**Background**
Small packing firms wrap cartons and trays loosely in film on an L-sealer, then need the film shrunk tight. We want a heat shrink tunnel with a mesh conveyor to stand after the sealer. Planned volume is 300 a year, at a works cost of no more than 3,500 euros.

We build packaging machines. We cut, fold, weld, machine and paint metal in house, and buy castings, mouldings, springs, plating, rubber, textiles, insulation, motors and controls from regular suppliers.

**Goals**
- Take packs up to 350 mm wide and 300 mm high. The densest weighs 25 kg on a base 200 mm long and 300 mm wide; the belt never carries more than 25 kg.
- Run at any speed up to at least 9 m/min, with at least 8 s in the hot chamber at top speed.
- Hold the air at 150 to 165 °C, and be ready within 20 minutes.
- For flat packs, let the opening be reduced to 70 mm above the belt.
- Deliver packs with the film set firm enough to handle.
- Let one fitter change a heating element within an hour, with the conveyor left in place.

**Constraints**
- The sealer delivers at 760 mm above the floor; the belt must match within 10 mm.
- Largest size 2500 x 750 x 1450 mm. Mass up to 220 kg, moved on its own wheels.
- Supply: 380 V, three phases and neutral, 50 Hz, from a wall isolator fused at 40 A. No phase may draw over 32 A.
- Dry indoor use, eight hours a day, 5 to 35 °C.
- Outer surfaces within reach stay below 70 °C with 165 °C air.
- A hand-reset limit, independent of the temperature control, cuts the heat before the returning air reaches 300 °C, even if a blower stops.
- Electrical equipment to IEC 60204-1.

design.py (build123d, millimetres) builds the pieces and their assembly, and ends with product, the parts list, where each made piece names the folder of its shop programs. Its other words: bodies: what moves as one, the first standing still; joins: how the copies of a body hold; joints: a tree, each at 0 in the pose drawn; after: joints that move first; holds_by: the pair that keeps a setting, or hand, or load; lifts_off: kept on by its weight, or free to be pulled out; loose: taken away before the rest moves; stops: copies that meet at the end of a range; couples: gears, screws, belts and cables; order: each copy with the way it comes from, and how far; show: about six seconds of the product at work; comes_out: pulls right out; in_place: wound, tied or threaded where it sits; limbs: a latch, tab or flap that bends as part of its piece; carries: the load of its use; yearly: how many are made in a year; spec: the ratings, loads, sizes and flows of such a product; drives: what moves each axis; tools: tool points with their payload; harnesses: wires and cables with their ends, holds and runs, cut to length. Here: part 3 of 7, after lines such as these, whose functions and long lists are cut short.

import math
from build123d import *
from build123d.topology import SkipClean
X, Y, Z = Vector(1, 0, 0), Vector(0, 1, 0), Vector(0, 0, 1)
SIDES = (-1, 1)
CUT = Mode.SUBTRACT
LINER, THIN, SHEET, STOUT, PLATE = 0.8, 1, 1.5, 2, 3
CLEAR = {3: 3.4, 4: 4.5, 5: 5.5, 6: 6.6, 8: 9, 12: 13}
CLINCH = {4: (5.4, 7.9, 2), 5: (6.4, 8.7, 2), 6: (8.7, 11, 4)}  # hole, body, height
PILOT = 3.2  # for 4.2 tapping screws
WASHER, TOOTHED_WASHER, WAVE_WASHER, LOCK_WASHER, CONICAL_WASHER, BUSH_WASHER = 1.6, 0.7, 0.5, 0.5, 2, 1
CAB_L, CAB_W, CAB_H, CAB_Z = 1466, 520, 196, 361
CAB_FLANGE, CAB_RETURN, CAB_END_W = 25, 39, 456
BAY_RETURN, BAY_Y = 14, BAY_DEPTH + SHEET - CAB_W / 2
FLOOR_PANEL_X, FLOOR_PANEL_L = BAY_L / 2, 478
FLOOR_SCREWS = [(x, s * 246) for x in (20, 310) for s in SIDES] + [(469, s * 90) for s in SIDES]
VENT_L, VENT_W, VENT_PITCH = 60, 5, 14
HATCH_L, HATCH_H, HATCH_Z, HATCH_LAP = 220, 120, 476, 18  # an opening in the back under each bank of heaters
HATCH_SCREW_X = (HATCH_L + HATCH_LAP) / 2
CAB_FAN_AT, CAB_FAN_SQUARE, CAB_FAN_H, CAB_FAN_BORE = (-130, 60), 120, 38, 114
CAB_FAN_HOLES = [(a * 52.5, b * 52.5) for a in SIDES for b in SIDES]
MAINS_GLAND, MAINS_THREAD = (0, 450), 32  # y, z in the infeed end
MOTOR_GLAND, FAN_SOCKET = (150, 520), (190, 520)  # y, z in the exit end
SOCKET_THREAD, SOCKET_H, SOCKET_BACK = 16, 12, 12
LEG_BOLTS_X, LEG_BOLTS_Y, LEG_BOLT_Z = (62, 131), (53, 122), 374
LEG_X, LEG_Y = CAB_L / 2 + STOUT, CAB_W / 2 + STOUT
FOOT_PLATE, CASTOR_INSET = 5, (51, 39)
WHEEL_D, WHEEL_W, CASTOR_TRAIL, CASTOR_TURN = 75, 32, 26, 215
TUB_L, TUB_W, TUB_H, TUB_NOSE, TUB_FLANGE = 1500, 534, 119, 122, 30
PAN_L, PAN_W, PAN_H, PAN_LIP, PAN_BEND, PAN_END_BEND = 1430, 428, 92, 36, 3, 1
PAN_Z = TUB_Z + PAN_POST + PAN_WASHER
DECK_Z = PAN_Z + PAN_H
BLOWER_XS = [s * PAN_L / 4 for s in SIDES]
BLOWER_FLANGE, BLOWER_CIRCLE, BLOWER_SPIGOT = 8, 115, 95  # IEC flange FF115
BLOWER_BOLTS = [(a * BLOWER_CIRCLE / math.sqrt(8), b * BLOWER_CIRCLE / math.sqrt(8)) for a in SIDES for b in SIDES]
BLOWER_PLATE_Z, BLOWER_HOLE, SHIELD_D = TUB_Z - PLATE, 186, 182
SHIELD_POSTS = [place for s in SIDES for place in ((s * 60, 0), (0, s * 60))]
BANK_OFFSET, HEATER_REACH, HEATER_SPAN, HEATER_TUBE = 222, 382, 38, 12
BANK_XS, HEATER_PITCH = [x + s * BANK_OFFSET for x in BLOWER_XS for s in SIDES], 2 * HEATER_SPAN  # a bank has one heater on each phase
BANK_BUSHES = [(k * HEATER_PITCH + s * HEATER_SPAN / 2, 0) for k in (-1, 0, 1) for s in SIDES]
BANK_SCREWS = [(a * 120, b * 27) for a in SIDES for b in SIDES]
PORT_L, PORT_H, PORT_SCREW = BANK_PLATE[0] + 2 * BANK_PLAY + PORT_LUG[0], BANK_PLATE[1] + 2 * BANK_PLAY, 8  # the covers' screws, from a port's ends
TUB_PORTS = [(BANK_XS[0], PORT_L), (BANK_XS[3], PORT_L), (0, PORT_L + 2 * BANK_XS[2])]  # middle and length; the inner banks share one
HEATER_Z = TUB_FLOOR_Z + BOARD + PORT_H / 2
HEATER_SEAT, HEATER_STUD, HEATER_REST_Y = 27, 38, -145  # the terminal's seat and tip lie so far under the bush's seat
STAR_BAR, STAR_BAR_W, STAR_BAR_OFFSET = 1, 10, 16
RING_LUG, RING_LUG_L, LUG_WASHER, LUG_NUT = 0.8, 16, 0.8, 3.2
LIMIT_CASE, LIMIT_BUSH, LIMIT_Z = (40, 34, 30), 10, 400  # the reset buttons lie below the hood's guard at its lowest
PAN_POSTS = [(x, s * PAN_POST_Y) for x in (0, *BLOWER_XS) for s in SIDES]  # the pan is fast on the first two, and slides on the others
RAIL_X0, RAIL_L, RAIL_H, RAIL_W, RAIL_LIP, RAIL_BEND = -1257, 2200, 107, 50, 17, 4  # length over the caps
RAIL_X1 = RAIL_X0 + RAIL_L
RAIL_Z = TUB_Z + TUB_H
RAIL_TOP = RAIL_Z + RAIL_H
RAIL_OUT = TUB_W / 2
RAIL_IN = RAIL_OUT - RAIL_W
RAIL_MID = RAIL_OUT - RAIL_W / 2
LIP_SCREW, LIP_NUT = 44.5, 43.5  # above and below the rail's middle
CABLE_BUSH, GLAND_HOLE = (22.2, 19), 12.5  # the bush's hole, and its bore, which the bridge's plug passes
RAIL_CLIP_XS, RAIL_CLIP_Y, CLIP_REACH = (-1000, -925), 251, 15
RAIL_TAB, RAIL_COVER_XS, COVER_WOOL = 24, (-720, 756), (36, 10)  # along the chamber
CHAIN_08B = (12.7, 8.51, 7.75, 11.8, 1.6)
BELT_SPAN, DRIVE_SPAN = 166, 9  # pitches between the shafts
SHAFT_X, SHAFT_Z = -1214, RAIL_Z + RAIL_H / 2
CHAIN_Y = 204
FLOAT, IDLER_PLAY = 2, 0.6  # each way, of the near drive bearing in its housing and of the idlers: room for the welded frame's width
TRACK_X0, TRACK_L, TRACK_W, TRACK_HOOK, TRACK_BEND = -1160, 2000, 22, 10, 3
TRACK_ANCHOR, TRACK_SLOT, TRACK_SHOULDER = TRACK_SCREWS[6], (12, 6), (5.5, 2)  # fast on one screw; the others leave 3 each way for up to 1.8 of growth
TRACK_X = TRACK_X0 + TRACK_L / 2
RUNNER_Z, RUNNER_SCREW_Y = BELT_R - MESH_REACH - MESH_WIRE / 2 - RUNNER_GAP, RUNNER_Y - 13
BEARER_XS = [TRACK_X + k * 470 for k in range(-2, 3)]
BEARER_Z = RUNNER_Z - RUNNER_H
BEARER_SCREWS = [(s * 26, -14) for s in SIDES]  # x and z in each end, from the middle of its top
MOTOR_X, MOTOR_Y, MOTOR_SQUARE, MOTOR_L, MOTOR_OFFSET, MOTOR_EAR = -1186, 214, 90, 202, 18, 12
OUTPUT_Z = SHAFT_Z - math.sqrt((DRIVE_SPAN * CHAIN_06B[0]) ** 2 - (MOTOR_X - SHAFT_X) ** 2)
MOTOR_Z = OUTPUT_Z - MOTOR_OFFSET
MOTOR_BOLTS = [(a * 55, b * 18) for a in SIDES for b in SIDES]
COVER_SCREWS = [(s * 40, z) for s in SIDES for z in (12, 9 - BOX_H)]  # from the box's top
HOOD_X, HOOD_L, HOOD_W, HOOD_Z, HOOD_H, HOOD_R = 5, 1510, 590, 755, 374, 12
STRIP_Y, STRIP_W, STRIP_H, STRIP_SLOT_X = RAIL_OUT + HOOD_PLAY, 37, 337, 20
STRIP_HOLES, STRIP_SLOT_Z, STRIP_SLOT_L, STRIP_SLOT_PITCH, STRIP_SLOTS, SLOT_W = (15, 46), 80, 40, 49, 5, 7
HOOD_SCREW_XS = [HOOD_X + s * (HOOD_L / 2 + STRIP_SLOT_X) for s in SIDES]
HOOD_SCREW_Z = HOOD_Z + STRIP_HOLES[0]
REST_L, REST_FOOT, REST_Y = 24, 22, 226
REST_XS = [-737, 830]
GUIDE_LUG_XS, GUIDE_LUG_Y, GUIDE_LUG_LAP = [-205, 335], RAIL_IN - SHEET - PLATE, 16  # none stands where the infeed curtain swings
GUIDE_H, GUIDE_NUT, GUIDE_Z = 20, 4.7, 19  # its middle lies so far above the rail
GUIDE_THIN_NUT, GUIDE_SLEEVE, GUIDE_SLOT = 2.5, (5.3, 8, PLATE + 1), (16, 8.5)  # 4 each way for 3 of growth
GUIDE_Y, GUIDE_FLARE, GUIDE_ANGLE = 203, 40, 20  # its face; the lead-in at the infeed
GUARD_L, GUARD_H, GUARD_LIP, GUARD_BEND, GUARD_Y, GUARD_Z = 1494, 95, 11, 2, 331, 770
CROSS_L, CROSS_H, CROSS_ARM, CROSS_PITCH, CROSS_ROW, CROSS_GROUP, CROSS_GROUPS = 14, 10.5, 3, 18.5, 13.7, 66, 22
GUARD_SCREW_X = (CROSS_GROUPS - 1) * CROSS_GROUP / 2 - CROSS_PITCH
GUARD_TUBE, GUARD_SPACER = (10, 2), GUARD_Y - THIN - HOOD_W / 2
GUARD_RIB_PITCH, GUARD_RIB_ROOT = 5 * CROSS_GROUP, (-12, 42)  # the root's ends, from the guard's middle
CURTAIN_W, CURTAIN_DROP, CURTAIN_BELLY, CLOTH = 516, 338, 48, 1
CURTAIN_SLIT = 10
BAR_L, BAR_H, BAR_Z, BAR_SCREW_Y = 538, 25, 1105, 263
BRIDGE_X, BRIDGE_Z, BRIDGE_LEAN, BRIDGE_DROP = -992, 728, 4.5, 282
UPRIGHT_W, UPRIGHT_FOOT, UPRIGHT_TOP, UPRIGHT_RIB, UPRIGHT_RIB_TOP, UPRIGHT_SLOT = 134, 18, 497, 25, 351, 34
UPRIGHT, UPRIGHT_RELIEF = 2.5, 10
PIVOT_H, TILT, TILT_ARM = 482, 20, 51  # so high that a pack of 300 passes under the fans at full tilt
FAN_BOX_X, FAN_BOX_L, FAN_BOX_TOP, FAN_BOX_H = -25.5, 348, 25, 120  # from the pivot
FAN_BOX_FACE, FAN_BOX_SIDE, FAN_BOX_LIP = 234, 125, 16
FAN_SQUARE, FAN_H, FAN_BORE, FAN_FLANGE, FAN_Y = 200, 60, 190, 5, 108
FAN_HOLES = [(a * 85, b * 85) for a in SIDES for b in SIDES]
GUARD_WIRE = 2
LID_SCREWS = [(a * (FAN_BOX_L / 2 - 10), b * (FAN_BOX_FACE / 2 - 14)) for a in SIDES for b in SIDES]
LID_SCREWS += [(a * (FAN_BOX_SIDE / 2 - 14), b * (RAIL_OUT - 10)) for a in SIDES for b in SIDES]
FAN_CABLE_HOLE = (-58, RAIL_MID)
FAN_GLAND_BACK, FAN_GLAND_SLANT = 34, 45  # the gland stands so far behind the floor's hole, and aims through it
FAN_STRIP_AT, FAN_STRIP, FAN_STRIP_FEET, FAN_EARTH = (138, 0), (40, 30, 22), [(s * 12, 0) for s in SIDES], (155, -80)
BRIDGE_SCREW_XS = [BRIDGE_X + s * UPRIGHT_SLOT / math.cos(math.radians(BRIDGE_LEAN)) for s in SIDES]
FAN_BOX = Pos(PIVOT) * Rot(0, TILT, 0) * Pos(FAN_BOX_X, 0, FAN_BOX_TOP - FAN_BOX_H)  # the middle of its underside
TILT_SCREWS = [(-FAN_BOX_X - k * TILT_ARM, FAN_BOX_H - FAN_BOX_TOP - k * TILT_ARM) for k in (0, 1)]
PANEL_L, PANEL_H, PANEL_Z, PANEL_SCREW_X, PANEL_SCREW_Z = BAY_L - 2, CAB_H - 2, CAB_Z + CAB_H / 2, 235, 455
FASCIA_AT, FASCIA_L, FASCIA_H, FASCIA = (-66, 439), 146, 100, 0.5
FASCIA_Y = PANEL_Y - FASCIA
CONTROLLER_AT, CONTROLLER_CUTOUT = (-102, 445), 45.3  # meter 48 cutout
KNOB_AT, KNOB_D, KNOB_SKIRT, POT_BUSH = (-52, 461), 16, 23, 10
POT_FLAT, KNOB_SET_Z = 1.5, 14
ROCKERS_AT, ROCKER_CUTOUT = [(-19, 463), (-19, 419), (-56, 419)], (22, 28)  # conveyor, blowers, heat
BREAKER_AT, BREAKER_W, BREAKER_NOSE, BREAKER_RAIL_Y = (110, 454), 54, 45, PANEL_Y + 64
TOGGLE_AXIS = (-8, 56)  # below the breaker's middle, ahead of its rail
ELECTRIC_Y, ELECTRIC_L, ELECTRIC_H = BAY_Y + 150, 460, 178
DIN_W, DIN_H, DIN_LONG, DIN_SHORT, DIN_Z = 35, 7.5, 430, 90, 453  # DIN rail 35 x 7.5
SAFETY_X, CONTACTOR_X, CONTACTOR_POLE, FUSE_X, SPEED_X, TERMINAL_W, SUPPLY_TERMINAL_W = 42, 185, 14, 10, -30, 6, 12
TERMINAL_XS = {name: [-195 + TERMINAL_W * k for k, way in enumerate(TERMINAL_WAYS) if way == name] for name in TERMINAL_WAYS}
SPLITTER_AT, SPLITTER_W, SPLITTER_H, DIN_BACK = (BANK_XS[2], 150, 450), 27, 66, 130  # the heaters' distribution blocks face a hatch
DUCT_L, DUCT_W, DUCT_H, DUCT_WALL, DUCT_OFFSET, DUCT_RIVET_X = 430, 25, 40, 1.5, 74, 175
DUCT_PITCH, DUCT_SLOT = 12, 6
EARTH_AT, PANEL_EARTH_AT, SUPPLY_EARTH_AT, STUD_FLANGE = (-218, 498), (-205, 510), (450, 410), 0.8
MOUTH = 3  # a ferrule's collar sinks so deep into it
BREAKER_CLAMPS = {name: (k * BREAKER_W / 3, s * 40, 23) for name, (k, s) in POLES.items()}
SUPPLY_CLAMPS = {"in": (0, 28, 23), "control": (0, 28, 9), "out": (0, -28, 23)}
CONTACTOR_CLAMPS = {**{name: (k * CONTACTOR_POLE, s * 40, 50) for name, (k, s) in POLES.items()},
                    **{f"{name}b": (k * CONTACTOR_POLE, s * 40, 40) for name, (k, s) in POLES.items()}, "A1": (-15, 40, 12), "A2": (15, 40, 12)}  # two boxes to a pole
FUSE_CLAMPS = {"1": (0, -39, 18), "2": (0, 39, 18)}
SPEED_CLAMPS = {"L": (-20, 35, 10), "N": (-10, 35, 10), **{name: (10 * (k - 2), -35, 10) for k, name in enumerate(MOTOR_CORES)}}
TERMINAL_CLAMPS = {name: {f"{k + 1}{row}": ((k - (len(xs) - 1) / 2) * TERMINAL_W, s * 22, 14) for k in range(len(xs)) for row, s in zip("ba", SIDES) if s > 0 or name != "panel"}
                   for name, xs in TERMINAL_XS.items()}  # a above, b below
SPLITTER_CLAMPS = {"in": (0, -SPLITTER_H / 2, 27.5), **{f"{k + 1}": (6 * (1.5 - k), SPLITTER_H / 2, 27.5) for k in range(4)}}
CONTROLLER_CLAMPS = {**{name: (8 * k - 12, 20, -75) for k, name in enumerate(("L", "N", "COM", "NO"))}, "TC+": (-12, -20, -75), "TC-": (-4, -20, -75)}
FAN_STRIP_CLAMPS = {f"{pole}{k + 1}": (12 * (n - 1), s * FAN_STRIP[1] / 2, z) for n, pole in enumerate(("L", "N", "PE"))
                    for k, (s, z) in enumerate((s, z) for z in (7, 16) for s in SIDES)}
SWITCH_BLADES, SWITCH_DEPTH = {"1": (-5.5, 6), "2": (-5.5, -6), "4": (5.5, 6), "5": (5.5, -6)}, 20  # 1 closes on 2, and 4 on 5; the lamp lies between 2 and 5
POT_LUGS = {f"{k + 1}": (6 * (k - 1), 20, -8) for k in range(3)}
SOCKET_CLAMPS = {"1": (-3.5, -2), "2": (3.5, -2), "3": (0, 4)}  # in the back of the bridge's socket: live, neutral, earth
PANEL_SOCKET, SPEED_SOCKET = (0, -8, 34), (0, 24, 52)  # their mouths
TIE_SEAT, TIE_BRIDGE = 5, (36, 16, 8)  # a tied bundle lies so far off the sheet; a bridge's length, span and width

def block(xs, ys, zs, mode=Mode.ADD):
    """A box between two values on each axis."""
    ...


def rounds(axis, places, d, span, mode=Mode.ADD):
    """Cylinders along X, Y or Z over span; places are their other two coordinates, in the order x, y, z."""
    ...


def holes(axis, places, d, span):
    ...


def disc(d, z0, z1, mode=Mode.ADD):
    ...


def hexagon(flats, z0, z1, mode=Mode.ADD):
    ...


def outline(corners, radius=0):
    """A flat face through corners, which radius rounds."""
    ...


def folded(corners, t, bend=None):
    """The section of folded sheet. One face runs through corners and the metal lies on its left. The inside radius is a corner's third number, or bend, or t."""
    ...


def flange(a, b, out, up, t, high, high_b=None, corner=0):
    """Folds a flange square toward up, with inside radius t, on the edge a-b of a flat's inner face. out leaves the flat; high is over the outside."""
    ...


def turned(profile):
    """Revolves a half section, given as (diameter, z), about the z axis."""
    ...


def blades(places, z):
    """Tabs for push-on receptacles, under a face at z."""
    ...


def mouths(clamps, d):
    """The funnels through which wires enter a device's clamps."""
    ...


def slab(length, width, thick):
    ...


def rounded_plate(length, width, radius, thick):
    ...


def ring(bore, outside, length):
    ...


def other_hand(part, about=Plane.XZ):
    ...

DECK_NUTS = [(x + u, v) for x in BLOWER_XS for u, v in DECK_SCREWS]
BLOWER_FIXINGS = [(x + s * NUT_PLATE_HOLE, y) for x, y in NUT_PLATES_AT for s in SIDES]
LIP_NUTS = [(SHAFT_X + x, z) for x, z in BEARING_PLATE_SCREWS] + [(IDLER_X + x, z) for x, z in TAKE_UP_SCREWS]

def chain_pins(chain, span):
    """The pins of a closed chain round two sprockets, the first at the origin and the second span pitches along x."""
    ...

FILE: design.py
def make_side_guard():
    """Keeps hands off the hood's hot lower edge. Origin: the middle of its face; the lips lean toward +y."""
    half = GUARD_H / 2
    with BuildSketch() as cross:
        Rectangle(CROSS_L, CROSS_ARM)
        Rectangle(CROSS_ARM, CROSS_H)
    with BuildPart() as guard:
        extrude(Plane.YZ * folded([(GUARD_LIP, half + GUARD_LIP), (0, half), (0, -half), (GUARD_LIP, -half - GUARD_LIP)], THIN, GUARD_BEND), GUARD_L / 2, both=True)
        holes(Y, [(s * GUARD_SCREW_X, 0) for s in SIDES], CLEAR[5], (0, THIN))
        with Locations(Plane.XZ), GridLocations(CROSS_GROUP, 0, CROSS_GROUPS, 1), GridLocations(CROSS_PITCH, CROSS_ROW, 3, 3) as pattern:
            crosses = [place * cross.face() for place in pattern.locations]
        with SkipClean():
            extrude(crosses, THIN, dir=Y, mode=CUT, clean=False)
    return guard.part


def make_guard_spacer():
    return ring(GUARD_TUBE[0] - 2 * GUARD_TUBE[1], GUARD_TUBE[0], GUARD_SPACER)


def make_guard_rib():
    """Stands on the cladding and fills the guard's section, so that one may lean on the guard. Origin: on the wall; x points outward, y up"""
    (low, high), half, hook = GUARD_RIB_ROOT, GUARD_H / 2 - 0.75, GUARD_LIP - 3
    with BuildPart() as rib:
        corners = [(0, high), (0, low), (GUARD_SPACER - hook, -half - hook), (GUARD_SPACER, -half), (GUARD_SPACER, half), (GUARD_SPACER - hook, half + hook)]
        extrude(outline(corners, GUARD_BEND), SHEET / 2, both=True)
    return rib.part


CURTAIN_FRONT = -STOUT - 2 * CLOTH


def hung_cloth(fall):
    """Coated glass cloth, folded over its bar, that falls through these corners. Origin: on the hood's end at the bar's middle; the outside is toward -x."""
    top = BAR_H / 2 + 2 * CLOTH
    with BuildPart() as cloth:
        extrude(Plane.XZ * folded([(0, -BAR_H / 2 + 5), (0, top), (CURTAIN_FRONT, top), *fall], CLOTH), CURTAIN_W / 2, both=True)
        block((-CLOTH, 0), (-BAR_L / 2, BAR_L / 2), (5 - BAR_H / 2, BAR_H / 2 - 5))  # the hem runs on under the bar's screws
        holes(X, [(s * BAR_SCREW_Y, 0) for s in SIDES], CLEAR[4], (-CLOTH, 0))
    return cloth.part


def make_curtain():
    """At the exit, where the packs push it outward."""
    taper = [(CURTAIN_W / 2, -175), (RAIL_IN + 18, -300), (RAIL_IN - 4, -319), (CHAIN_Y - 10, -CURTAIN_DROP - 1), (CURTAIN_W / 2, -CURTAIN_DROP - 1)]
    with BuildPart() as curtain:
        add(hung_cloth([(CURTAIN_FRONT, -BAR_H, 60), (-22, -205, 600), (-CURTAIN_BELLY, -CURTAIN_DROP)]))
        for s in SIDES:
            extrude(Plane.YZ * outline([(s * y, z) for y, z in taper]), 2 * CURTAIN_BELLY, dir=-X, mode=CUT)
    return curtain.part


def make_infeed_curtain():
    """The packs push it inward. It is slit over the side guides, so that its middle swings between them and trails on the belt under a low hood"""
    slit, short = GUIDE_Y + PLATE / 2, RAIL_TOP + COVER_WOOL[1] + 7 - BAR_Z
    with BuildPart() as curtain:
        add(hung_cloth([(CURTAIN_FRONT, -CURTAIN_DROP)]))
        with BuildSketch(Plane.YZ), Locations([(s * slit, -(BAR_H + CURTAIN_DROP) / 2) for s in SIDES]):
            RectangleRounded(CURTAIN_SLIT, CURTAIN_DROP, 3)
        extrude(amount=CURTAIN_FRONT, mode=CUT)
        for s in SIDES:
            block((CURTAIN_FRONT, 0), (s * slit, s * CURTAIN_W), (-CURTAIN_DROP, short), CUT)
    return curtain.part


def make_curtain_bar():
    with BuildPart() as bar:
        block((-CLOTH - STOUT, -CLOTH), (-BAR_L / 2, BAR_L / 2), (-BAR_H / 2, BAR_H / 2))
        holes(X, [(s * BAR_SCREW_Y, 0) for s in SIDES], CLEAR[4], (-5, 0))
    return bar.part


# ======================================================================== Cooling bridge

def make_near_upright():
    """Origin: on the inner face, between the foot screws. Its ribs stand toward -y."""
    t, half = UPRIGHT, UPRIGHT_W / 2
    skew = UPRIGHT_SLOT * math.tan(math.radians(BRIDGE_LEAN))
    low, high = -skew - 3, skew + 3 + BRIDGE_DROP  # the slots' ends stop on the M6 screws
    radius = TILT_ARM * math.sqrt(2)
    play = math.degrees((SLOT_W - 6) / 2 / radius)
    with BuildPart() as upright:
        block((-half, half), (-t, 0), (UPRIGHT_RIB_TOP + t, UPRIGHT_TOP))
        fillet(upright.edges().filter_by(Axis.Y).group_by(Axis.Z)[-1], 8)
        block((2 * t - half, half - 2 * t), (-t, 0), (-UPRIGHT_FOOT, UPRIGHT_RIB_TOP + t))
        for s in SIDES:
            edge = s * (half - 2 * t)
            flange((edge, -t, -UPRIGHT_FOOT), (edge, -t, UPRIGHT_RIB_TOP), X * s, -Y, t, UPRIGHT_RIB, corner=10)
        with BuildSketch(Plane.XZ), Locations([(s * half, UPRIGHT_RIB_TOP + t / 2) for s in SIDES]):
            SlotOverall(2 * UPRIGHT_RELIEF, t)
        extrude(amount=t, mode=CUT)
        with BuildSketch(Plane.XZ):
            with Locations([(s * UPRIGHT_SLOT, (low + high) / 2) for s in SIDES]):
                SlotOverall(high - low, SLOT_W, rotation=90)
            with Locations((UPRIGHT_SLOT, PIVOT_H)):
                Circle(3.15)
            with BuildLine(mode=Mode.PRIVATE):
                swing = CenterArc((UPRIGHT_SLOT, PIVOT_H), radius, 225 - TILT - BRIDGE_LEAN + play, TILT - 2 * play)
            SlotArc(swing, SLOT_W)
        extrude(amount=t, mode=CUT)
    return upright.part


def make_far_upright():
    return other_hand(make_near_upright())


def octagon(inset):
    """The fan housing's corners, inset from its outside, clockwise from the near side's rear end."""
    x, y, side, face = FAN_BOX_L / 2 - inset, RAIL_OUT - inset, FAN_BOX_SIDE / 2, FAN_BOX_FACE / 2
    slant = math.atan2(RAIL_OUT - face, FAN_BOX_L / 2 - side)
    side, face = side - inset * math.tan(slant / 2), face - inset * math.tan(math.pi / 4 - slant / 2)
    half = [(side, -y), (-side, -y), (-x, -face), (-x, face)]
    return half + [(-u, -v) for u, v in half]


def fan_wall(corners, lipped):
    """Facets through corners; those that begin at the corners listed in lipped have a lip for the lid. Origin: the middle of the housing's underside."""
    t, high = SHEET, FAN_BOX_H - 2 * SHEET
    with BuildPart() as wall:
        extrude(folded(corners, t), FAN_BOX_H, dir=Z)
        for k in lipped:
            a, b = (Vector(*c, high) for c in corners[k:k + 2])
            along = (b - a).normalized()
            a, b, inward = a + along * 3, b - along * 3, along.cross(Z)
            extrude(outline([a, b, b + Z * 2 * t, a + Z * 2 * t]), t, dir=-inward, mode=CUT)
            for end, way in ((a, along), (b, -along)):  # bend reliefs
                extrude(outline([end, end + way * t, end + (way - Z) * t, end - Z * t]), t, dir=-inward, mode=CUT)
            flange(a + along * t, b - along * t, Z, inward, t, FAN_BOX_LIP)
        holes(Z, LID_SCREWS, PILOT, (high, FAN_BOX_H))
    return wall.part


def make_fan_housing_front():
    with BuildPart() as wall:
        add(fan_wall(octagon(SHEET)[:6], (0, 2, 4)))
        for s in SIDES:
            holes(Y, TILT_SCREWS, CLINCH[6][0], (s * (RAIL_OUT - SHEET), s * RAIL_OUT))
    return wall.part


def make_fan_housing_back():
    return fan_wall(octagon(SHEET)[5:] + octagon(SHEET)[:1], (1,))


def make_fan_housing_floor():
    with BuildPart() as floor:
        extrude(outline(octagon(SHEET), SHEET), THIN, dir=Z)
        holes(Z, [(0, s * FAN_Y) for s in SIDES], FAN_BORE, (0, THIN))
        holes(Z, [(x, s * FAN_Y + y) for s in SIDES for x, y in FAN_HOLES], CLEAR[4], (0, THIN))
        holes(Z, [FAN_CABLE_HOLE], CABLE_BUSH[0], (0, THIN))
        holes(Z, [(FAN_STRIP_AT[0] + x, FAN_STRIP_AT[1] + y) for x, y in FAN_STRIP_FEET], CLEAR[4], (0, THIN))
    return floor.part


def make_gland_bracket():
    """Holds the fan cable's gland inside the housing, so that the cable leaves the floor's bush at an easy slant. Origin: that bush, in the housing's underside"""
    seat = Vector(FAN_GLAND_BACK, 0).rotate(Axis.Z, FAN_GLAND_SLANT)
    top, knee = seat + Y.rotate(Axis.Z, FAN_GLAND_SLANT) * 12, seat.X + (seat.Y - THIN) * math.tan(math.radians(FAN_GLAND_SLANT))
    with BuildPart() as bracket:
        extrude(Plane.XZ * folded([(top.X, top.Y), (knee, THIN), (knee + 20, THIN)], SHEET), 12, both=True)
        with Locations(Rot(0, 90 - FAN_GLAND_SLANT, 0)):
            disc(GLAND_HOLE, FAN_GLAND_BACK - 1, FAN_GLAND_BACK + SHEET + 1, CUT)
    return bracket.part


def make_fan_terminal_strip():
    """Live, neutral and earth, each with four spring clamps; its feet snap into the housing's floor"""
    with BuildPart() as foot:
        turned([(0, 0), (4.4, 0), (4.4, -THIN), (5.4, -THIN), (3, -THIN - 3), (0, -THIN - 3)])
    with BuildPart() as strip:
        add(rounded_plate(*FAN_STRIP[:2], 2, FAN_STRIP[2]))
        mouths(FAN_STRIP_CLAMPS, 4.5)
        rounds(Z, sorted({(x, y / 2) for x, y, _ in FAN_STRIP_CLAMPS.values()}), 7, (FAN_STRIP[2], FAN_STRIP[2] + 1.5))  # release buttons
        with Locations(FAN_STRIP_FEET):
            add(foot.part)
    return strip.part


def make_fan_housing_lid():
    with BuildPart() as lid:
        extrude(outline(octagon(0), 2 * SHEET), THIN, dir=Z)
        with BuildSketch(), GridLocations(0, 2 * FAN_Y, 1, 2), GridLocations(VENT_L + 5, 9, 3, 21):
            SlotOverall(VENT_L, VENT_W)  # the fans' inlets
        extrude(amount=THIN, mode=CUT)
        holes(Z, LID_SCREWS, CLEAR[4], (0, THIN))
    return lid.part


def axial_fan_frame(square, high, bore, fixings):
    """Origin: the middle of the face that it is screwed on"""
    k = square / FAN_SQUARE
    with BuildPart() as frame:
        with BuildSketch(Plane.XY, Plane.XY.offset(high - FAN_FLANGE)):
            RectangleRounded(square, square, 15 * k)
        extrude(amount=FAN_FLANGE)
        disc(bore + 6 * k, 0, high)
        disc(bore, 0, high, CUT)
        with Locations((0, 0, FAN_FLANGE / 2)), PolarLocations(bore / 4 + 1, 4):
            Box(bore / 2, 7, FAN_FLANGE)
        disc(76 * k, 0, 10 * k)
        disc(60 * k, 10 * k, 45 * k)
        holes(Z, fixings, 4, (0, high))
    return frame.part


def axial_fan_rotor(square):
    k = square / FAN_SQUARE
    with BuildPart() as rotor:
        with Locations((0, 0, 33 * k)), PolarLocations(60 * k, 5):
            Box(58 * k, 56 * k, 1.5, rotation=(35, 0, 0))
        disc(78 * k, 11 * k, 55 * k)
        disc(60 * k + 0.1, 11 * k, 45 * k, CUT)
    return rotor.part


def make_cooling_fan_frame():
    """It blows toward -z."""
    return axial_fan_frame(FAN_SQUARE, FAN_H, FAN_BORE, FAN_HOLES)


def make_cooling_fan_rotor():
    return axial_fan_rotor(FAN_SQUARE)


def make_cabinet_fan_frame():
    """It blows toward +z."""
    return axial_fan_frame(CAB_FAN_SQUARE, CAB_FAN_H, CAB_FAN_BORE, CAB_FAN_HOLES)


def make_cabinet_fan_rotor():
    return axial_fan_rotor(CAB_FAN_SQUARE)


def make_fan_guard():
    """Wire rings under two crossed stays with eyes. Origin: on the face that it is screwed to."""
    with BuildPart() as guard:
        with BuildSketch(Plane.XZ), Locations([(15 + 10 * k, -1.25 * GUARD_WIRE) for k in range(9)]):
            RegularPolygon(GUARD_WIRE / 2, 4)
        revolve(axis=Axis.Z)
        with BuildSketch():
            for angle in (45, -45):
                Rectangle(2 * math.hypot(*FAN_HOLES[0]), GUARD_WIRE + 1, rotation=angle)
            with Locations(FAN_HOLES):
                Circle(5)
                Circle(CLEAR[4] / 2, mode=CUT)
        extrude(amount=-GUARD_WIRE)
    return guard.part


# ======================================================================== Controls

PANEL_GRIP = SHEET + FASCIA


def control_cutouts(origin, thick, more=0):
    """Cuts the holes of controller, potentiometer and rockers, larger by more, into a sheet whose origin lies at origin (x, z)."""
    with BuildSketch() as cutouts, Locations((-origin[0], -origin[1])):
        with Locations(CONTROLLER_AT):
            Rectangle(CONTROLLER_CUTOUT + more, CONTROLLER_CUTOUT + more)
        with Locations(KNOB_AT):
            Circle((POT_BUSH + 0.4 + more) / 2)
        with Locations(ROCKERS_AT):
            Rectangle(*(size + more for size in ROCKER_CUTOUT))
    extrude(cutouts.sketch, thick, mode=CUT)


def make_control_panel():
    with BuildPart() as panel:
        with BuildSketch():
            RectangleRounded(PANEL_L, PANEL_H, 2)
            with Locations((BREAKER_AT[0], BREAKER_AT[1] - PANEL_Z)):
                Rectangle(BREAKER_W + 2, BREAKER_NOSE + 3, mode=CUT)
        extrude(amount=SHEET)
        control_cutouts((0, PANEL_Z), SHEET)
        holes(Z, [(s * PANEL_SCREW_X, PANEL_SCREW_Z - PANEL_Z) for s in SIDES], CLEAR[4], (0, SHEET))
    return panel.part


def make_fascia():
    with BuildPart() as fascia:
        with BuildSketch():
            RectangleRounded(FASCIA_L, FASCIA_H, 9)
        extrude(amount=FASCIA)
        control_cutouts(FASCIA_AT, FASCIA, 1.4)
    return fascia.part


def din_screws(length):
    return [s * (length / 2 - 8) for s in SIDES]


def make_electric_plate():
    """Stands on the cabinet's floor behind the control panel. Origin: the foot of its face"""
    foot = CAB_Z + 2 * SHEET
    with BuildPart() as plate:
        extrude(Plane.YZ * folded([(12, ELECTRIC_H), (0, ELECTRIC_H), (0, 0), (CAB_FLANGE, 0)], SHEET), ELECTRIC_L / 2, both=True)
        holes(Y, [(x, DIN_Z - foot) for x in din_screws(DIN_LONG)], PILOT, (0, SHEET))
        holes(Y, [(a * DUCT_RIVET_X, DIN_Z + b * DUCT_OFFSET - foot) for a in SIDES for b in SIDES], CLEAR[4], (0, SHEET))
    return plate.part


def make_breaker_bracket():
    """Holds the breaker's rail close behind the panel. Origin: the foot of its face"""
    high = BREAKER_AT[1] - CAB_Z - 2 * SHEET
    with BuildPart() as bracket:
        extrude(Plane.YZ * folded([(0, high + DIN_W / 2), (0, 0), (40, 0)], PLATE), DIN_SHORT / 2, both=True)
        holes(Y, [(x, high) for x in din_screws(DIN_SHORT)], CLINCH[4][0], (0, PLATE))
    return bracket.part


def make_distribution_bracket():
    """Stands on the cabinet's floor, and holds the distribution blocks within a hand's reach of a hatch. Origin: the foot of its face"""
    high = SPLITTER_AT[2] - CAB_Z - 2 * SHEET
    with BuildPart() as bracket:
        extrude(Plane.YZ * folded([(0, high + DIN_W / 2), (0, 0), (CAB_FLANGE, 0)], STOUT), DIN_BACK / 2, both=True)
        holes(Y, [(x, high) for x in din_screws(DIN_BACK)], PILOT, (0, STOUT))
    return bracket.part


def din_rail(length):
    half = [(DIN_W / 2, DIN_H - 1), (13.5, DIN_H - 1, 0.5), (13.5, 0, 0.5)]
    with BuildPart() as rail:
        extrude(Plane.YZ * folded([(-c[0], *c[1:]) for c in half] + half[::-1], 1), length / 2, both=True)
        holes(Z, [(x, 0) for x in din_screws(length)], CLEAR[4], (0, 1))
    return rail.part


def make_wiring_duct():
    """Slotted on both sides, a slot to two terminals, with a bead for its cover. Origin: the middle of its back"""
    half = DUCT_W / 2
    side = [(half, 0), (half, DUCT_H - 2), (half + 0.6, DUCT_H - 2), (half, DUCT_H), (half - DUCT_WALL, DUCT_H), (half - DUCT_WALL, DUCT_WALL)]
    with BuildPart() as duct:
        extrude(Plane.YZ * outline(side + [(-y, z) for y, z in side[::-1]]), DUCT_L / 2, both=True)
        with Locations((0, 0, DUCT_H / 2 + 8)), GridLocations(DUCT_PITCH, 0, DUCT_L // DUCT_PITCH, 1):
            Box(DUCT_SLOT, 2 * DUCT_W, DUCT_H, mode=CUT)
        holes(Z, [(s * DUCT_RIVET_X, 0) for s in SIDES], CLEAR[5], (0, DUCT_WALL))
    return duct.part


def make_duct_cover():
    half = DUCT_W / 2
    side = [(half + 0.6, 0), (half + 0.6, -2), (half + 0.1, -2), (half + 0.6, -4), (half + 1.6, -4), (half + 1.6, DUCT_WALL)]
    with BuildPart() as cover:
        extrude(Plane.YZ * outline(side + [(-y, z) for y, z in side[::-1]]), DUCT_L / 2, both=True)
    return cover.part


def make_duct_rivet():
    grip = DUCT_WALL + SHEET
    with BuildPart() as rivet:
        turned([(0, 2), (8, 2), (10, 0), (4.4, 0), (4.4, -grip), (5.4, -grip), (3, -grip - 5), (0, -grip - 5)])
    return rivet.part


def make_tie_mount():
    """An adhesive pad. The bundle lies along x, and its tie goes through the saddle"""
    with BuildPart() as mount:
        add(slab(28, 28, 1.5))
        block((-6, 6), (-4, 4), (0, TIE_SEAT))
        block((-3, 3), (-4, 4), (1.5, TIE_SEAT - 1.5), CUT)
    return mount.part


def make_tie_bridge():
    """Spot welded on before the coat, as a pad's glue wouldn't last beside the oven. The bundle lies along x"""
    long, span, wide = TIE_BRIDGE
    half = [(long / 2, 0), (span / 2, 0), (span / 2 - 2, TIE_SEAT - THIN)]
    with BuildPart() as bridge:
        extrude(Plane.XZ * folded([(-x, z) for x, z in half] + half[::-1], THIN), wide / 2, both=True)
    return bridge.part


def make_bridge_socket():
    """M12 female, S-coded, with its earth contact leading. Origin: its shoulder"""
    with BuildPart() as socket:
        disc(SOCKET_THREAD, -SOCKET_BACK, 0)
        hexagon(19, 0, 4)
        disc(15, 4, SOCKET_H)
        disc(12, SOCKET_H - 9, SOCKET_H, CUT)
        disc(8, 0, SOCKET_H - 1)
        holes(Z, list(SOCKET_CLAMPS.values()), 4.5, (-SOCKET_BACK, MOUTH - SOCKET_BACK))
    return socket.part

def din_device(wide, steps, wells, clamps, bore=7):
    """A housing in steps (height, depth) whose clips hook behind a DIN rail, with wells (x, y, depth) for the screws of its upper and lower clamps.

    Origin: the middle of the rail's front.
    """
    with BuildPart() as device:
        for high, deep in steps:
            block((-wide / 2, wide / 2), (-high / 2, high / 2), (-3, deep))
        block((-wide, wide), (-DIN_W / 2, DIN_W / 2), (-1, 0), CUT)
        block((-wide, wide), (0.6 - DIN_W / 2, DIN_W / 2 - 0.6), (-3, -1), CUT)
        for x, y, deep in wells:
            holes(Z, [(x, s * y) for s in SIDES], bore, (deep - 7, deep))
        mouths(clamps, bore)
    return device.part


def make_contactor():
    return din_device(45, [(80, 62), (45, 90)], [(k * CONTACTOR_POLE, 31, 62) for k in (-1, 0, 1)], CONTACTOR_CLAMPS, 8)


def make_fuse_holder():
    return din_device(18, [(78, 38), (45, 58)], [(0, 31, 38)], FUSE_CLAMPS)


def make_speed_module():
    x, y, z = SPEED_SOCKET
    with BuildPart() as module:
        add(din_device(50, [(70, 18), (2 * y, 66)], [(k * 10, 29.5, 18) for k in range(-2, 3)], SPEED_CLAMPS, 4.5))
        block((x - 6.1, x + 6.1), (y - 7, y), (z - 4.4, z + 4.4), CUT)  # JST VH header of three pins, for the potentiometer
    return module.part


def terminal_block(name):
    """All its clamps lie on one bar."""
    ways = len(TERMINAL_XS[name])
    return din_device(ways * TERMINAL_W, [(44, 28), (26, 40)], [((k - (ways - 1) / 2) * TERMINAL_W, 8, 40) for k in range(ways)], TERMINAL_CLAMPS[name], 4.5)


def make_panel_header():
    """Takes the control panel's plug (pluggable terminal 5.08, six ways) in its face; each way has a clamp above."""
    (_, y, deep), clamps = PANEL_SOCKET, TERMINAL_CLAMPS["panel"]
    with BuildPart() as header:
        add(din_device(len(clamps) * TERMINAL_W, [(44, deep)], [], clamps, 4.5))
        holes(Z, [(x, 13) for x, _, _ in clamps.values()], 4.5, (deep - 7, deep))
        block((-15.4, 15.4), (y - 7.7, y + 7.7), (deep - 8, deep), CUT)
    return header.part


def make_supply_terminal():
    return din_device(SUPPLY_TERMINAL_W, [(56, 32), (40, 42)], [(0, 13, 42)], SUPPLY_CLAMPS, 8)


def make_distribution_block():
    with BuildPart() as splitter:
        add(din_device(SPLITTER_W, [(SPLITTER_H, 40), (50, 47)], [], SPLITTER_CLAMPS, 5.5))
        mouths({"in": SPLITTER_CLAMPS["in"]}, 9)
        holes(Z, [(x, math.copysign(18, y)) for x, y, _ in SPLITTER_CLAMPS.values()], 5, (40, 47))
    return splitter.part


def make_breaker_case():
    pole = BREAKER_W / 3
    with BuildPart() as case:
        add(din_device(BREAKER_W, [(80, 45), (BREAKER_NOSE, 61)], [(k * pole, 31, 45) for k in (-1, 0, 1)], BREAKER_CLAMPS, 8))
        rounds(X, [TOGGLE_AXIS], 18, (-BREAKER_W / 2, BREAKER_W / 2))
        for k in (-1, 0, 1):
            holes(X, [TOGGLE_AXIS], 18.2, (k * pole - 4.1, k * pole + 4.1))
        for s in SIDES:
            block((s * pole / 2 - 0.3, s * pole / 2 + 0.3), (-40, 40), (60.5, 61), CUT)
    return case.part


def make_breaker_toggle():
    """Three linked levers, down. Origin: on their axis."""
    pole = BREAKER_W / 3
    with BuildPart() as toggle:
        for k in (-1, 0, 1):
            rounds(X, [(0, 0)], 18, (k * pole - 4, k * pole + 4))
        with Locations(Rot(30, 0, 0)):
            with Locations([(k * pole, 0, 11) for k in (-1, 0, 1)]):
                Box(7, 4, 10)
            with Locations((0, 0, 17)):
                Box(BREAKER_W - 4, 6, 6)
    return toggle.part


def panel_body(wide, high, deep):
    """The part of a snap-in device behind its bezel, with two catches that grip the panel."""
    block((0.15 - wide / 2, wide / 2 - 0.15), (0.15 - high / 2, high / 2 - 0.15), (-deep, 0))
    for s in SIDES:
        catch = [(s * (high / 2 - 1), -PANEL_GRIP), (s * (high / 2 + 0.6), -PANEL_GRIP), (s * (high / 2 - 1), -PANEL_GRIP - 10)]
        extrude(Plane.YZ * outline(catch), 5, both=True)


def make_temperature_controller():
    """Meter 48. Origin: the middle of the bezel's back."""
    with BuildPart() as controller:
        with BuildSketch():
            RectangleRounded(48, 48, 2)
        extrude(amount=6)
        block((-17, 17), (-6, 20), (5.5, 6), CUT)  # display
        rounds(Z, [(x, -15) for x in (-14, 4, 14)], 8, (6, 6.8))  # set, down, up
        rounds(Z, [(20, y) for y in (-1, 7, 15)], 2.5, (5, 6.4))  # lamps
        panel_body(CONTROLLER_CUTOUT, CONTROLLER_CUTOUT, 70)
        for s in SIDES:  # supply and relay above, sensor below
            block((-18, 18), (s * 8, s * 20), (-80, -70))
        mouths(CONTROLLER_CLAMPS, 5.5)
        holes(Z, [(x, math.copysign(13, y)) for x, y, _ in CONTROLLER_CLAMPS.values()], 4.5, (-80, -78))
    return controller.part


def make_switch_case():
    with BuildPart() as case:
        with BuildSketch():
            RectangleRounded(25, 31, 1.5)
        extrude(amount=2)
        panel_body(*ROCKER_CUTOUT, SWITCH_DEPTH)
        block((-9.6, 9.6), (-12.6, 12.6), (-7, 2), CUT)
        holes(X, [(0, -1)], 3.1, (-10.5, 10.5))
        blades(SWITCH_BLADES, -SWITCH_DEPTH)
    return case.part


def make_switch_rocker():
    """Origin: on its pivot."""
    with BuildPart() as rocker:
        extrude(Plane.YZ * outline([(-11.5, -2), (11.5, -2), (11, 6), (0, 4.5), (-11, 6)], 0.8), 9.5, both=True)
        rounds(X, [(0, 0)], 3, (-10.4, 10.4))
    return rocker.part


def make_potentiometer_case():
    """Origin: its shoulder, behind the panel."""
    with BuildPart() as case:
        disc(28, -16, 0)
        disc(POT_BUSH, 0, 8)
        disc(6.1, -10, 8, CUT)
        for x, y, z in POT_LUGS.values():
            block((x - 1.5, x + 1.5), (10, y), (z - 0.25, z + 0.25))
    return case.part


def make_potentiometer_shaft():
    with BuildPart() as shaft:
        disc(6, -10, 18)
        block((POT_FLAT, 3), (-3, 3), (10, 18), CUT)
    return shaft.part


def make_speed_knob():
    """Its set screw bears on the shaft's flat, and its skirt hides the nut. Origin: the potentiometer's shoulder."""
    with BuildPart() as knob:
        turned([(0, 3), (KNOB_SKIRT, 3), (KNOB_SKIRT - 2, 9), (KNOB_D, 10), (KNOB_D, 22), (KNOB_D - 2, 23), (0, 23)])
        with Locations((0, 0, 17)), PolarLocations(KNOB_D / 2, 20):
            Cylinder(0.4, 14, mode=CUT)
        disc(KNOB_SKIRT - 4, 3, 8.5, CUT)
        disc(6.05, 3, 18, CUT)
        holes(X, [(0, KNOB_SET_Z)], 3, (0, KNOB_D))
    return knob.part


def gland(d, flats, thread, high):
    with BuildPart() as piece:
        disc(flats, 5.5, high)
        fillet(piece.edges().sort_by(Axis.Z)[-1], flats / 6)
        hexagon(flats + 0.1, 7, high * 0.7)
        hexagon(flats, 0, 3.5)
        disc(d, -thread, 5.5)
        disc(d * 0.6, -thread, high, CUT)
    return piece.part


def grommet(hole, bore, t):
    with BuildPart() as piece:
        disc(hole, 0, t)
        disc(hole + 1.2, -1.5, 0)
        disc(hole + 2, t, t + 1.5)
        disc(bore, -1.5, t + 1.5, CUT)
    return piece.part


# ======================================================================== Standard fasteners

def pan_screw(d, length):
    """ISO 7045, and tapping screws with the same head."""
    head, high = {3: (5.6, 2.4), 4: (8, 3.1), 4.2: (8, 3.4), 5: (9.5, 3.7)}[d]
    with BuildPart() as screw:
        disc(head, 0, high)
        chamfer(screw.edges().sort_by(Axis.Z)[-1], high * 0.45)
        disc(d, -length, 0)
        with Locations((0, 0, high)), PolarLocations(0, 2, angular_range=180):
            Box(d, d / 4, high, mode=CUT)
    return screw.part


def socket_screw(d, length):
    """ISO 4762."""
    head, socket = {6: (10, 5), 8: (13, 6)}[d]
    with BuildPart() as screw:
        disc(head, 0, d)
        chamfer(screw.edges().sort_by(Axis.Z)[-1], d / 10)
        disc(d, -length, 0)
        hexagon(socket, d * 0.45, d, CUT)
    return screw.part


def countersunk_screw(d, length):
    """ISO 10642."""
    with BuildPart() as screw:
        Cone(d / 2, 1.12 * d, 0.62 * d, align=(Align.CENTER, Align.CENTER, Align.MAX))
        disc(d, -length, 0)
        hexagon(d * 2 / 3, -d / 2, 0, CUT)
    return screw.part


def make_button_screw():
    """ISO 7380 M4 x 8."""
    with BuildPart() as screw:
        disc(7.6, 0, 2.2)
        fillet(screw.edges().sort_by(Axis.Z)[-1], 1.8)
        disc(4, -8, 0)
        hexagon(2.5, 0.8, 2.2, CUT)
    return screw.part


def shoulder_screw(d, shoulder, long):
    """DIN 923. Origin: under its shoulder."""
    head, high, threaded = {4: (8.5, 2.4, 6), 5: (11, 2.7, 7)}[d]
    with BuildPart() as screw:
        disc(head, long, long + high)
        disc(shoulder, 0, long)
        disc(d, -threaded, 0)
        block((-head, head), (-0.6, 0.6), (long + high / 2, long + high), CUT)
    return screw.part


def hex_bolt(length):
    """ISO 4017 M8."""
    with BuildPart() as bolt:
        hexagon(13, 0, 5.3)
        Cone(15, 6, 5.3, align=(Align.CENTER, Align.CENTER, Align.MIN), mode=Mode.INTERSECT)  # the head's chamfer
        disc(8, -length, 0)
    return bolt.part


def set_screw(d, length):
    """ISO 4026."""
    with BuildPart() as screw:
        disc(d, -length, 0)
        hexagon(d / 2, -d * 0.45, 0, CUT)
    return screw.part


def weld_stud(d, length):
    """ISO 13918 PT."""
    with BuildPart() as piece:
        disc(d + 1.5, 0, 0.8)
        disc(d, 0, length)
    return piece.part


def nut(d, flats, high):
    with BuildPart() as piece:
        hexagon(flats, 0, high)
        disc(d, 0, high, CUT)
    return piece.part


def make_lock_nut():
    """ISO 7040 M8."""
    with BuildPart() as piece:
        add(nut(8, 13, 6.8))
        turned([(8, 6.8), (12.2, 6.8), (10.4, 9.2), (8, 9.2)])
    return piece.part


def weld_nut(d, flats, high, pilot=1):
    """DIN 929; its pilot centres it in the clearance hole."""
    with BuildPart() as piece:
        hexagon(flats, 0, high)
        disc(CLEAR[d] - 0.15, -pilot, 0)
        disc(d, -pilot, high, CUT)
    return piece.part


def clinch_nut(d):
    shank, body, high = CLINCH[d]
    with BuildPart() as piece:
        disc(body, 0, high)
        disc(shank, -0.9, 0)
        disc(d, -0.9, high, CUT)
    return piece.part


# ======================================================================== Places

def at(point, up, along=None):
    """A place whose z axis points along up, and its x axis along along."""
    return Plane(point, x_dir=along or (Y if abs(up.Y) < 0.9 else X), z_dir=up).location


def on(places, lift):
    return [place * Pos(0, 0, lift) for place in places]


def behind(places, grip):
    """The far ends of the holes under places, looking the other way."""
    return [place * Pos(0, 0, -grip) * Rot(180, 0, 0) for place in places]


def on_panel(xz, y=FASCIA_Y):
    return at((xz[0], y, xz[1]), -Y)


def on_din_rail(x):
    return on_panel((x, DIN_Z), ELECTRIC_Y - DIN_H)


HALF_TURN = Rot(0, 0, 180)
BOTH_WAYS = [Rot(0, 0, 0), HALF_TURN]
CORNERS = [(a, b) for b in SIDES for a in SIDES]  # near exit, near infeed, far exit, far infeed
CASTORS = [Pos(a * (LEG_X - CASTOR_INSET[0]), b * (LEG_Y - CASTOR_INSET[1])) * Rot(0, 0, CASTOR_TURN) for a, b in CORNERS]
WHEELS = [place * Pos(CASTOR_TRAIL, 0, WHEEL_D / 2) for place in CASTORS]
BLOWERS = [Pos(x, 0, BLOWER_PLATE_Z) for x in BLOWER_XS]
BANKS = [at((x, PAN_W / 2, HEATER_Z), -Y) for x in BANK_XS]
HEATERS = [bank * Pos(k * HEATER_PITCH, 0) for bank in BANKS for k in (-1, 0, 1)]
PORTS = [at((x, TUB_W / 2 - SHEET, HEATER_Z), Y, -X) for x, _ in TUB_PORTS]
PORT_ENDS = [port * turn * Pos(long / 2, 0) for port, (_, long) in zip(PORTS, TUB_PORTS) for turn in BOTH_WAYS]
TRACKS = [Pos(TRACK_X, 0, SHAFT_Z) * turn * Pos(0, -RAIL_IN) for turn in BOTH_WAYS]
RAIL_COVERS = [at((sum(RAIL_COVER_XS) / 2, s * RAIL_IN, RAIL_TOP), Z, X * s) for s in SIDES]
LIMITS = [at((x, CAB_W / 2 - SHEET, LIMIT_Z), Y) for x in BLOWER_XS]
HATCHES = [at((x, CAB_W / 2, HATCH_Z), Y) for x in BANK_XS]
CAB_FAN = Pos(*CAB_FAN_AT, CAB_Z + 2 * SHEET)
HOOD = Pos(HOOD_X, 0, HOOD_Z)
HOOD_ENDS = [HOOD * turn * Pos(-HOOD_L / 2, 0, 0) for turn in BOTH_WAYS]
FANS = [FAN_BOX * Pos(0, s * FAN_Y, 0) for s in SIDES]
BREAKER = on_panel(BREAKER_AT, BREAKER_RAIL_Y - DIN_H)
TOGGLE = BREAKER * Pos(0, *TOGGLE_AXIS)
ROCKERS = [on_panel(xz) * Pos(0, 0, -1) for xz in ROCKERS_AT]
POT = on_panel(KNOB_AT, BAY_Y)
DUCTS = [on_panel((0, DIN_Z + s * DUCT_OFFSET), ELECTRIC_Y) for s in SIDES]
TERMINALS = {name: on_din_rail(sum(xs) / len(xs)) for name, xs in TERMINAL_XS.items()}
BACK_RAIL = at(SPLITTER_AT, Y, -X)
SUPPLY_TERMINAL = BREAKER * Pos((BREAKER_W + SUPPLY_TERMINAL_W) / 2, 0)
FAN_TERMINALS = FAN_BOX * Pos(*FAN_STRIP_AT, THIN)

# On each heater the phase goes to the terminal toward -x and the star bar to the other; the neutral joins each bar at its middle.
STAR_BARS = [bank * Pos(HEATER_SPAN / 2, 0, -HEATER_SEAT - STAR_BAR) for bank in BANKS]
PHASE_LUGS = [heater * Pos(-HEATER_SPAN / 2, 0, -HEATER_SEAT - RING_LUG) for heater in HEATERS]
NEUTRAL_LUGS = on(STAR_BARS, -RING_LUG)

DRIVE_WAY = Vector(MOTOR_X - SHAFT_X, 0, OUTPUT_Z - SHAFT_Z).normalized()  # the drive chain's run
DRIVE_SHAFT = at((SHAFT_X, 0, SHAFT_Z), Y)
DRIVE_BEARINGS = [at((SHAFT_X, s * y, SHAFT_Z), Y * s) for s, y in zip(SIDES, (RAIL_IN + FLOAT, RAIL_IN))]
OUTPUT_SHAFT = at((MOTOR_X, 0, OUTPUT_Z), Y)
BELT_PINS = [Vector(SHAFT_X + pin.X, 0, SHAFT_Z + pin.Y) for pin in chain_pins(CHAIN_08B, BELT_SPAN)]
BELT_ROWS = [at(a, (b - a).cross(Y).normalized(), b - a) for a, b in zip(BELT_PINS, BELT_PINS[1:] + BELT_PINS[:1])]
CAPS = [at((x - a * SHEET, b * RAIL_MID, SHAFT_Z), X * a) for x, a in zip((RAIL_X0, RAIL_X1), SIDES) for b in SIDES]

# Each screw's place lies under its head or washer and looks outward.
LEG_BOLTS = [at((a * (LEG_X - x), b * LEG_Y, LEG_BOLT_Z), Y * b) for a, b in CORNERS for x in LEG_BOLTS_X]
LEG_BOLTS += [at((a * LEG_X, b * (LEG_Y - y), LEG_BOLT_Z), X * a) for a, b in CORNERS for y in LEG_BOLTS_Y]
BLOWER_SEATS = [blower * at((x, y, -BLOWER_FLANGE), -Z) for blower in BLOWERS for x, y in BLOWER_BOLTS]
BLOWER_PLATE_SEATS = [at((x, y, BLOWER_PLATE_Z), -Z) for x, y in BLOWER_FIXINGS]
SHIELD_SEATS = [blower * Pos(x, y) for blower in BLOWERS for x, y in SHIELD_POSTS]
PAN_SEATS = [Pos(x, y, PAN_Z) for x, y in PAN_POSTS]
DECK_SEATS = [Pos(x, y, DECK_Z + LINER) for x, y in DECK_NUTS]
HATCH_SEATS = [hatch * Pos(s * HATCH_SCREW_X, 0, THIN) for hatch in HATCHES for s in SIDES]
CAB_FAN_SEATS = behind([CAB_FAN * Pos(x, y) for x, y in CAB_FAN_HOLES], SHEET)
GEARMOTOR_SEATS = [at((MOTOR_X + x, MOTOR_Y - MOTOR_EAR, MOTOR_Z + z), -Y) for x, z in MOTOR_BOLTS]
HOOD_SEATS = [at((x, s * (STRIP_Y + STOUT), HOOD_SCREW_Z), Y * s) for s in SIDES for x in HOOD_SCREW_XS]
BRIDGE_SEATS = [at((x, s * (RAIL_OUT + UPRIGHT), BRIDGE_Z), Y * s) for s in SIDES for x in BRIDGE_SCREW_XS]
TILT_SEATS = [FAN_BOX * at((x, s * (RAIL_OUT + UPRIGHT), z), Y * s) for s in SIDES for x, z in TILT_SCREWS]
GUARD_SEATS = [at((HOOD_X + a * GUARD_SCREW_X, b * GUARD_Y, GUARD_Z), Y * b) for a, b in CORNERS]
# A guide is clamped to its first lug. On its other studs the nuts are tightened on a sleeve that is longer than the slot is deep, and slides in it.
GUIDE_STUDS = [(GUIDE_LUG_XS[0], GUIDE_LUG_Y, PLATE), (GUIDE_LUG_XS[1], GUIDE_LUG_Y, GUIDE_SLEEVE[2]), *((x, REST_Y, GUIDE_SLEEVE[2]) for x in REST_XS)]  # x, y, grip
GUIDE_BACKS, GUIDE_SEATS = ([at((x, s * (y + (PLATE + way * grip) / 2), RAIL_TOP + GUIDE_Z), Y * s * way) for s in SIDES for x, y, grip in GUIDE_STUDS] for way in SIDES)
TRACK_SEATS = [place * at((TRACK_ANCHOR - TRACK_L / 2, SHEET, LIP_SCREW), Y) for place in TRACKS]
BEARER_SEATS = [at((x + u, s * (RAIL_IN - SHEET), SHAFT_Z + BEARER_Z + z), Y * -s) for s in SIDES for x in BEARER_XS for u, z in BEARER_SCREWS]
RUNNER_SEATS = [Pos(x, s * RUNNER_SCREW_Y, SHAFT_Z + BEARER_Z + SHEET) for x in BEARER_XS for s in SIDES]
PLATE_SEATS = [at((x, s * (RAIL_IN - PLATE), SHAFT_Z + z), Y * -s) for s in SIDES for x, z in LIP_NUTS]
CURTAIN_SEATS = [end * at((-CLOTH - STOUT, s * BAR_SCREW_Y, BAR_Z - HOOD_Z), -X) for end in HOOD_ENDS for s in SIDES]
FAN_SEATS = [fan * at((x, y, -GUARD_WIRE), -Z) for fan in FANS for x, y in FAN_HOLES]
FLOOR_SEATS = [at((s * (FLOOR_PANEL_X + x), y, CAB_Z - THIN), -Z) for s in SIDES for x, y in FLOOR_SCREWS]
COVER_SEATS = [at((MOTOR_X + x, RAIL_OUT + SHEET, RAIL_Z + z), Y) for x, z in COVER_SCREWS]
BUSH_SEATS, BANK_SEATS = (behind([bank * Pos(x, y) for bank in BANKS for x, y in places], SHEET) for places in (BANK_BUSHES, BANK_SCREWS))
PORT_SEATS = [end * Pos(-PORT_SCREW, 0, THIN) for end in PORT_ENDS]
LUG_SEATS = behind(on(PHASE_LUGS, -LUG_WASHER) + NEUTRAL_LUGS + [bar * Pos(s * HEATER_PITCH, 0) for bar in STAR_BARS for s in SIDES], 0)
BREAKER_RAIL_SEATS = [on_panel((BREAKER_AT[0] + x, BREAKER_AT[1]), BREAKER_RAIL_Y - 1) for x in din_screws(DIN_SHORT)]
GLAND_SEATS, SOCKET_SEAT = ([at((-CAB_L / 2, *entry), -X)] for entry in (MOTOR_GLAND, FAN_SOCKET))
MAINS_SEAT = [at((CAB_L / 2, -MAINS_GLAND[0], MAINS_GLAND[1]), X)]
GLAND_BRACKET = FAN_BOX * Pos(*FAN_CABLE_HOLE)
FAN_GLAND_SEAT = [GLAND_BRACKET * Rot(0, 90 - FAN_GLAND_SLANT, 0) * Pos(0, 0, FAN_GLAND_BACK + SHEET)]
RAIL_CLIPS = [at((x, RAIL_CLIP_Y, RAIL_Z), -Z, X) for x in RAIL_CLIP_XS]
TAKE_UP_SEATS = on(CAPS[2:], PLATE)
EARTH_STUDS = [on_panel(EARTH_AT, ELECTRIC_Y), FAN_BOX * Pos(*FAN_EARTH, THIN), at((PANEL_EARTH_AT[0], BAY_Y, PANEL_EARTH_AT[1]), Y),
               at((SUPPLY_EARTH_AT[0], SHEET - CAB_W / 2, SUPPLY_EARTH_AT[1]), Y)]  # electric plate, fan housing, control panel, supply
EARTH_SEATS = on(EARTH_STUDS, STUD_FLANGE)
EARTH_LUGS = [seat * Pos(0, 0, TOOTHED_WASHER + RING_LUG) * Rot(0, 180, turn) for seat, turn in zip(EARTH_SEATS, (-90, 180, 180, 90))]

# Tie points, by the sheet that carries them; each looks away from its sheet and has its x along the bundle
FLOOR_Z, FRONT_Y, LANE_X, DUCT_Y = CAB_Z + 2 * SHEET, SHEET - CAB_W / 2, ELECTRIC_L / 2 + 14, ELECTRIC_Y - 21.5

LANES = {"conveyor": (DUCT_Y - 8, FLOOR_Z + 10), "field": (DUCT_Y + 7, FLOOR_Z + 10), "plate": (DUCT_Y, DIN_Z + DUCT_OFFSET)}  # y, z of each bundle in its duct
SLOPE_DOWN = Vector(TUB_NOSE, 0, -TUB_H).normalized()
SPLITTER_Y = SPLITTER_AT[1] + DIN_H + SPLITTER_CLAMPS["in"][2]
FAN_FACET = [Vector(*corner, FAN_H / 2 + 5) for corner in octagon(SHEET)[5:7]]
FAN_FACET_WAY = FAN_FACET[1] - FAN_FACET[0]
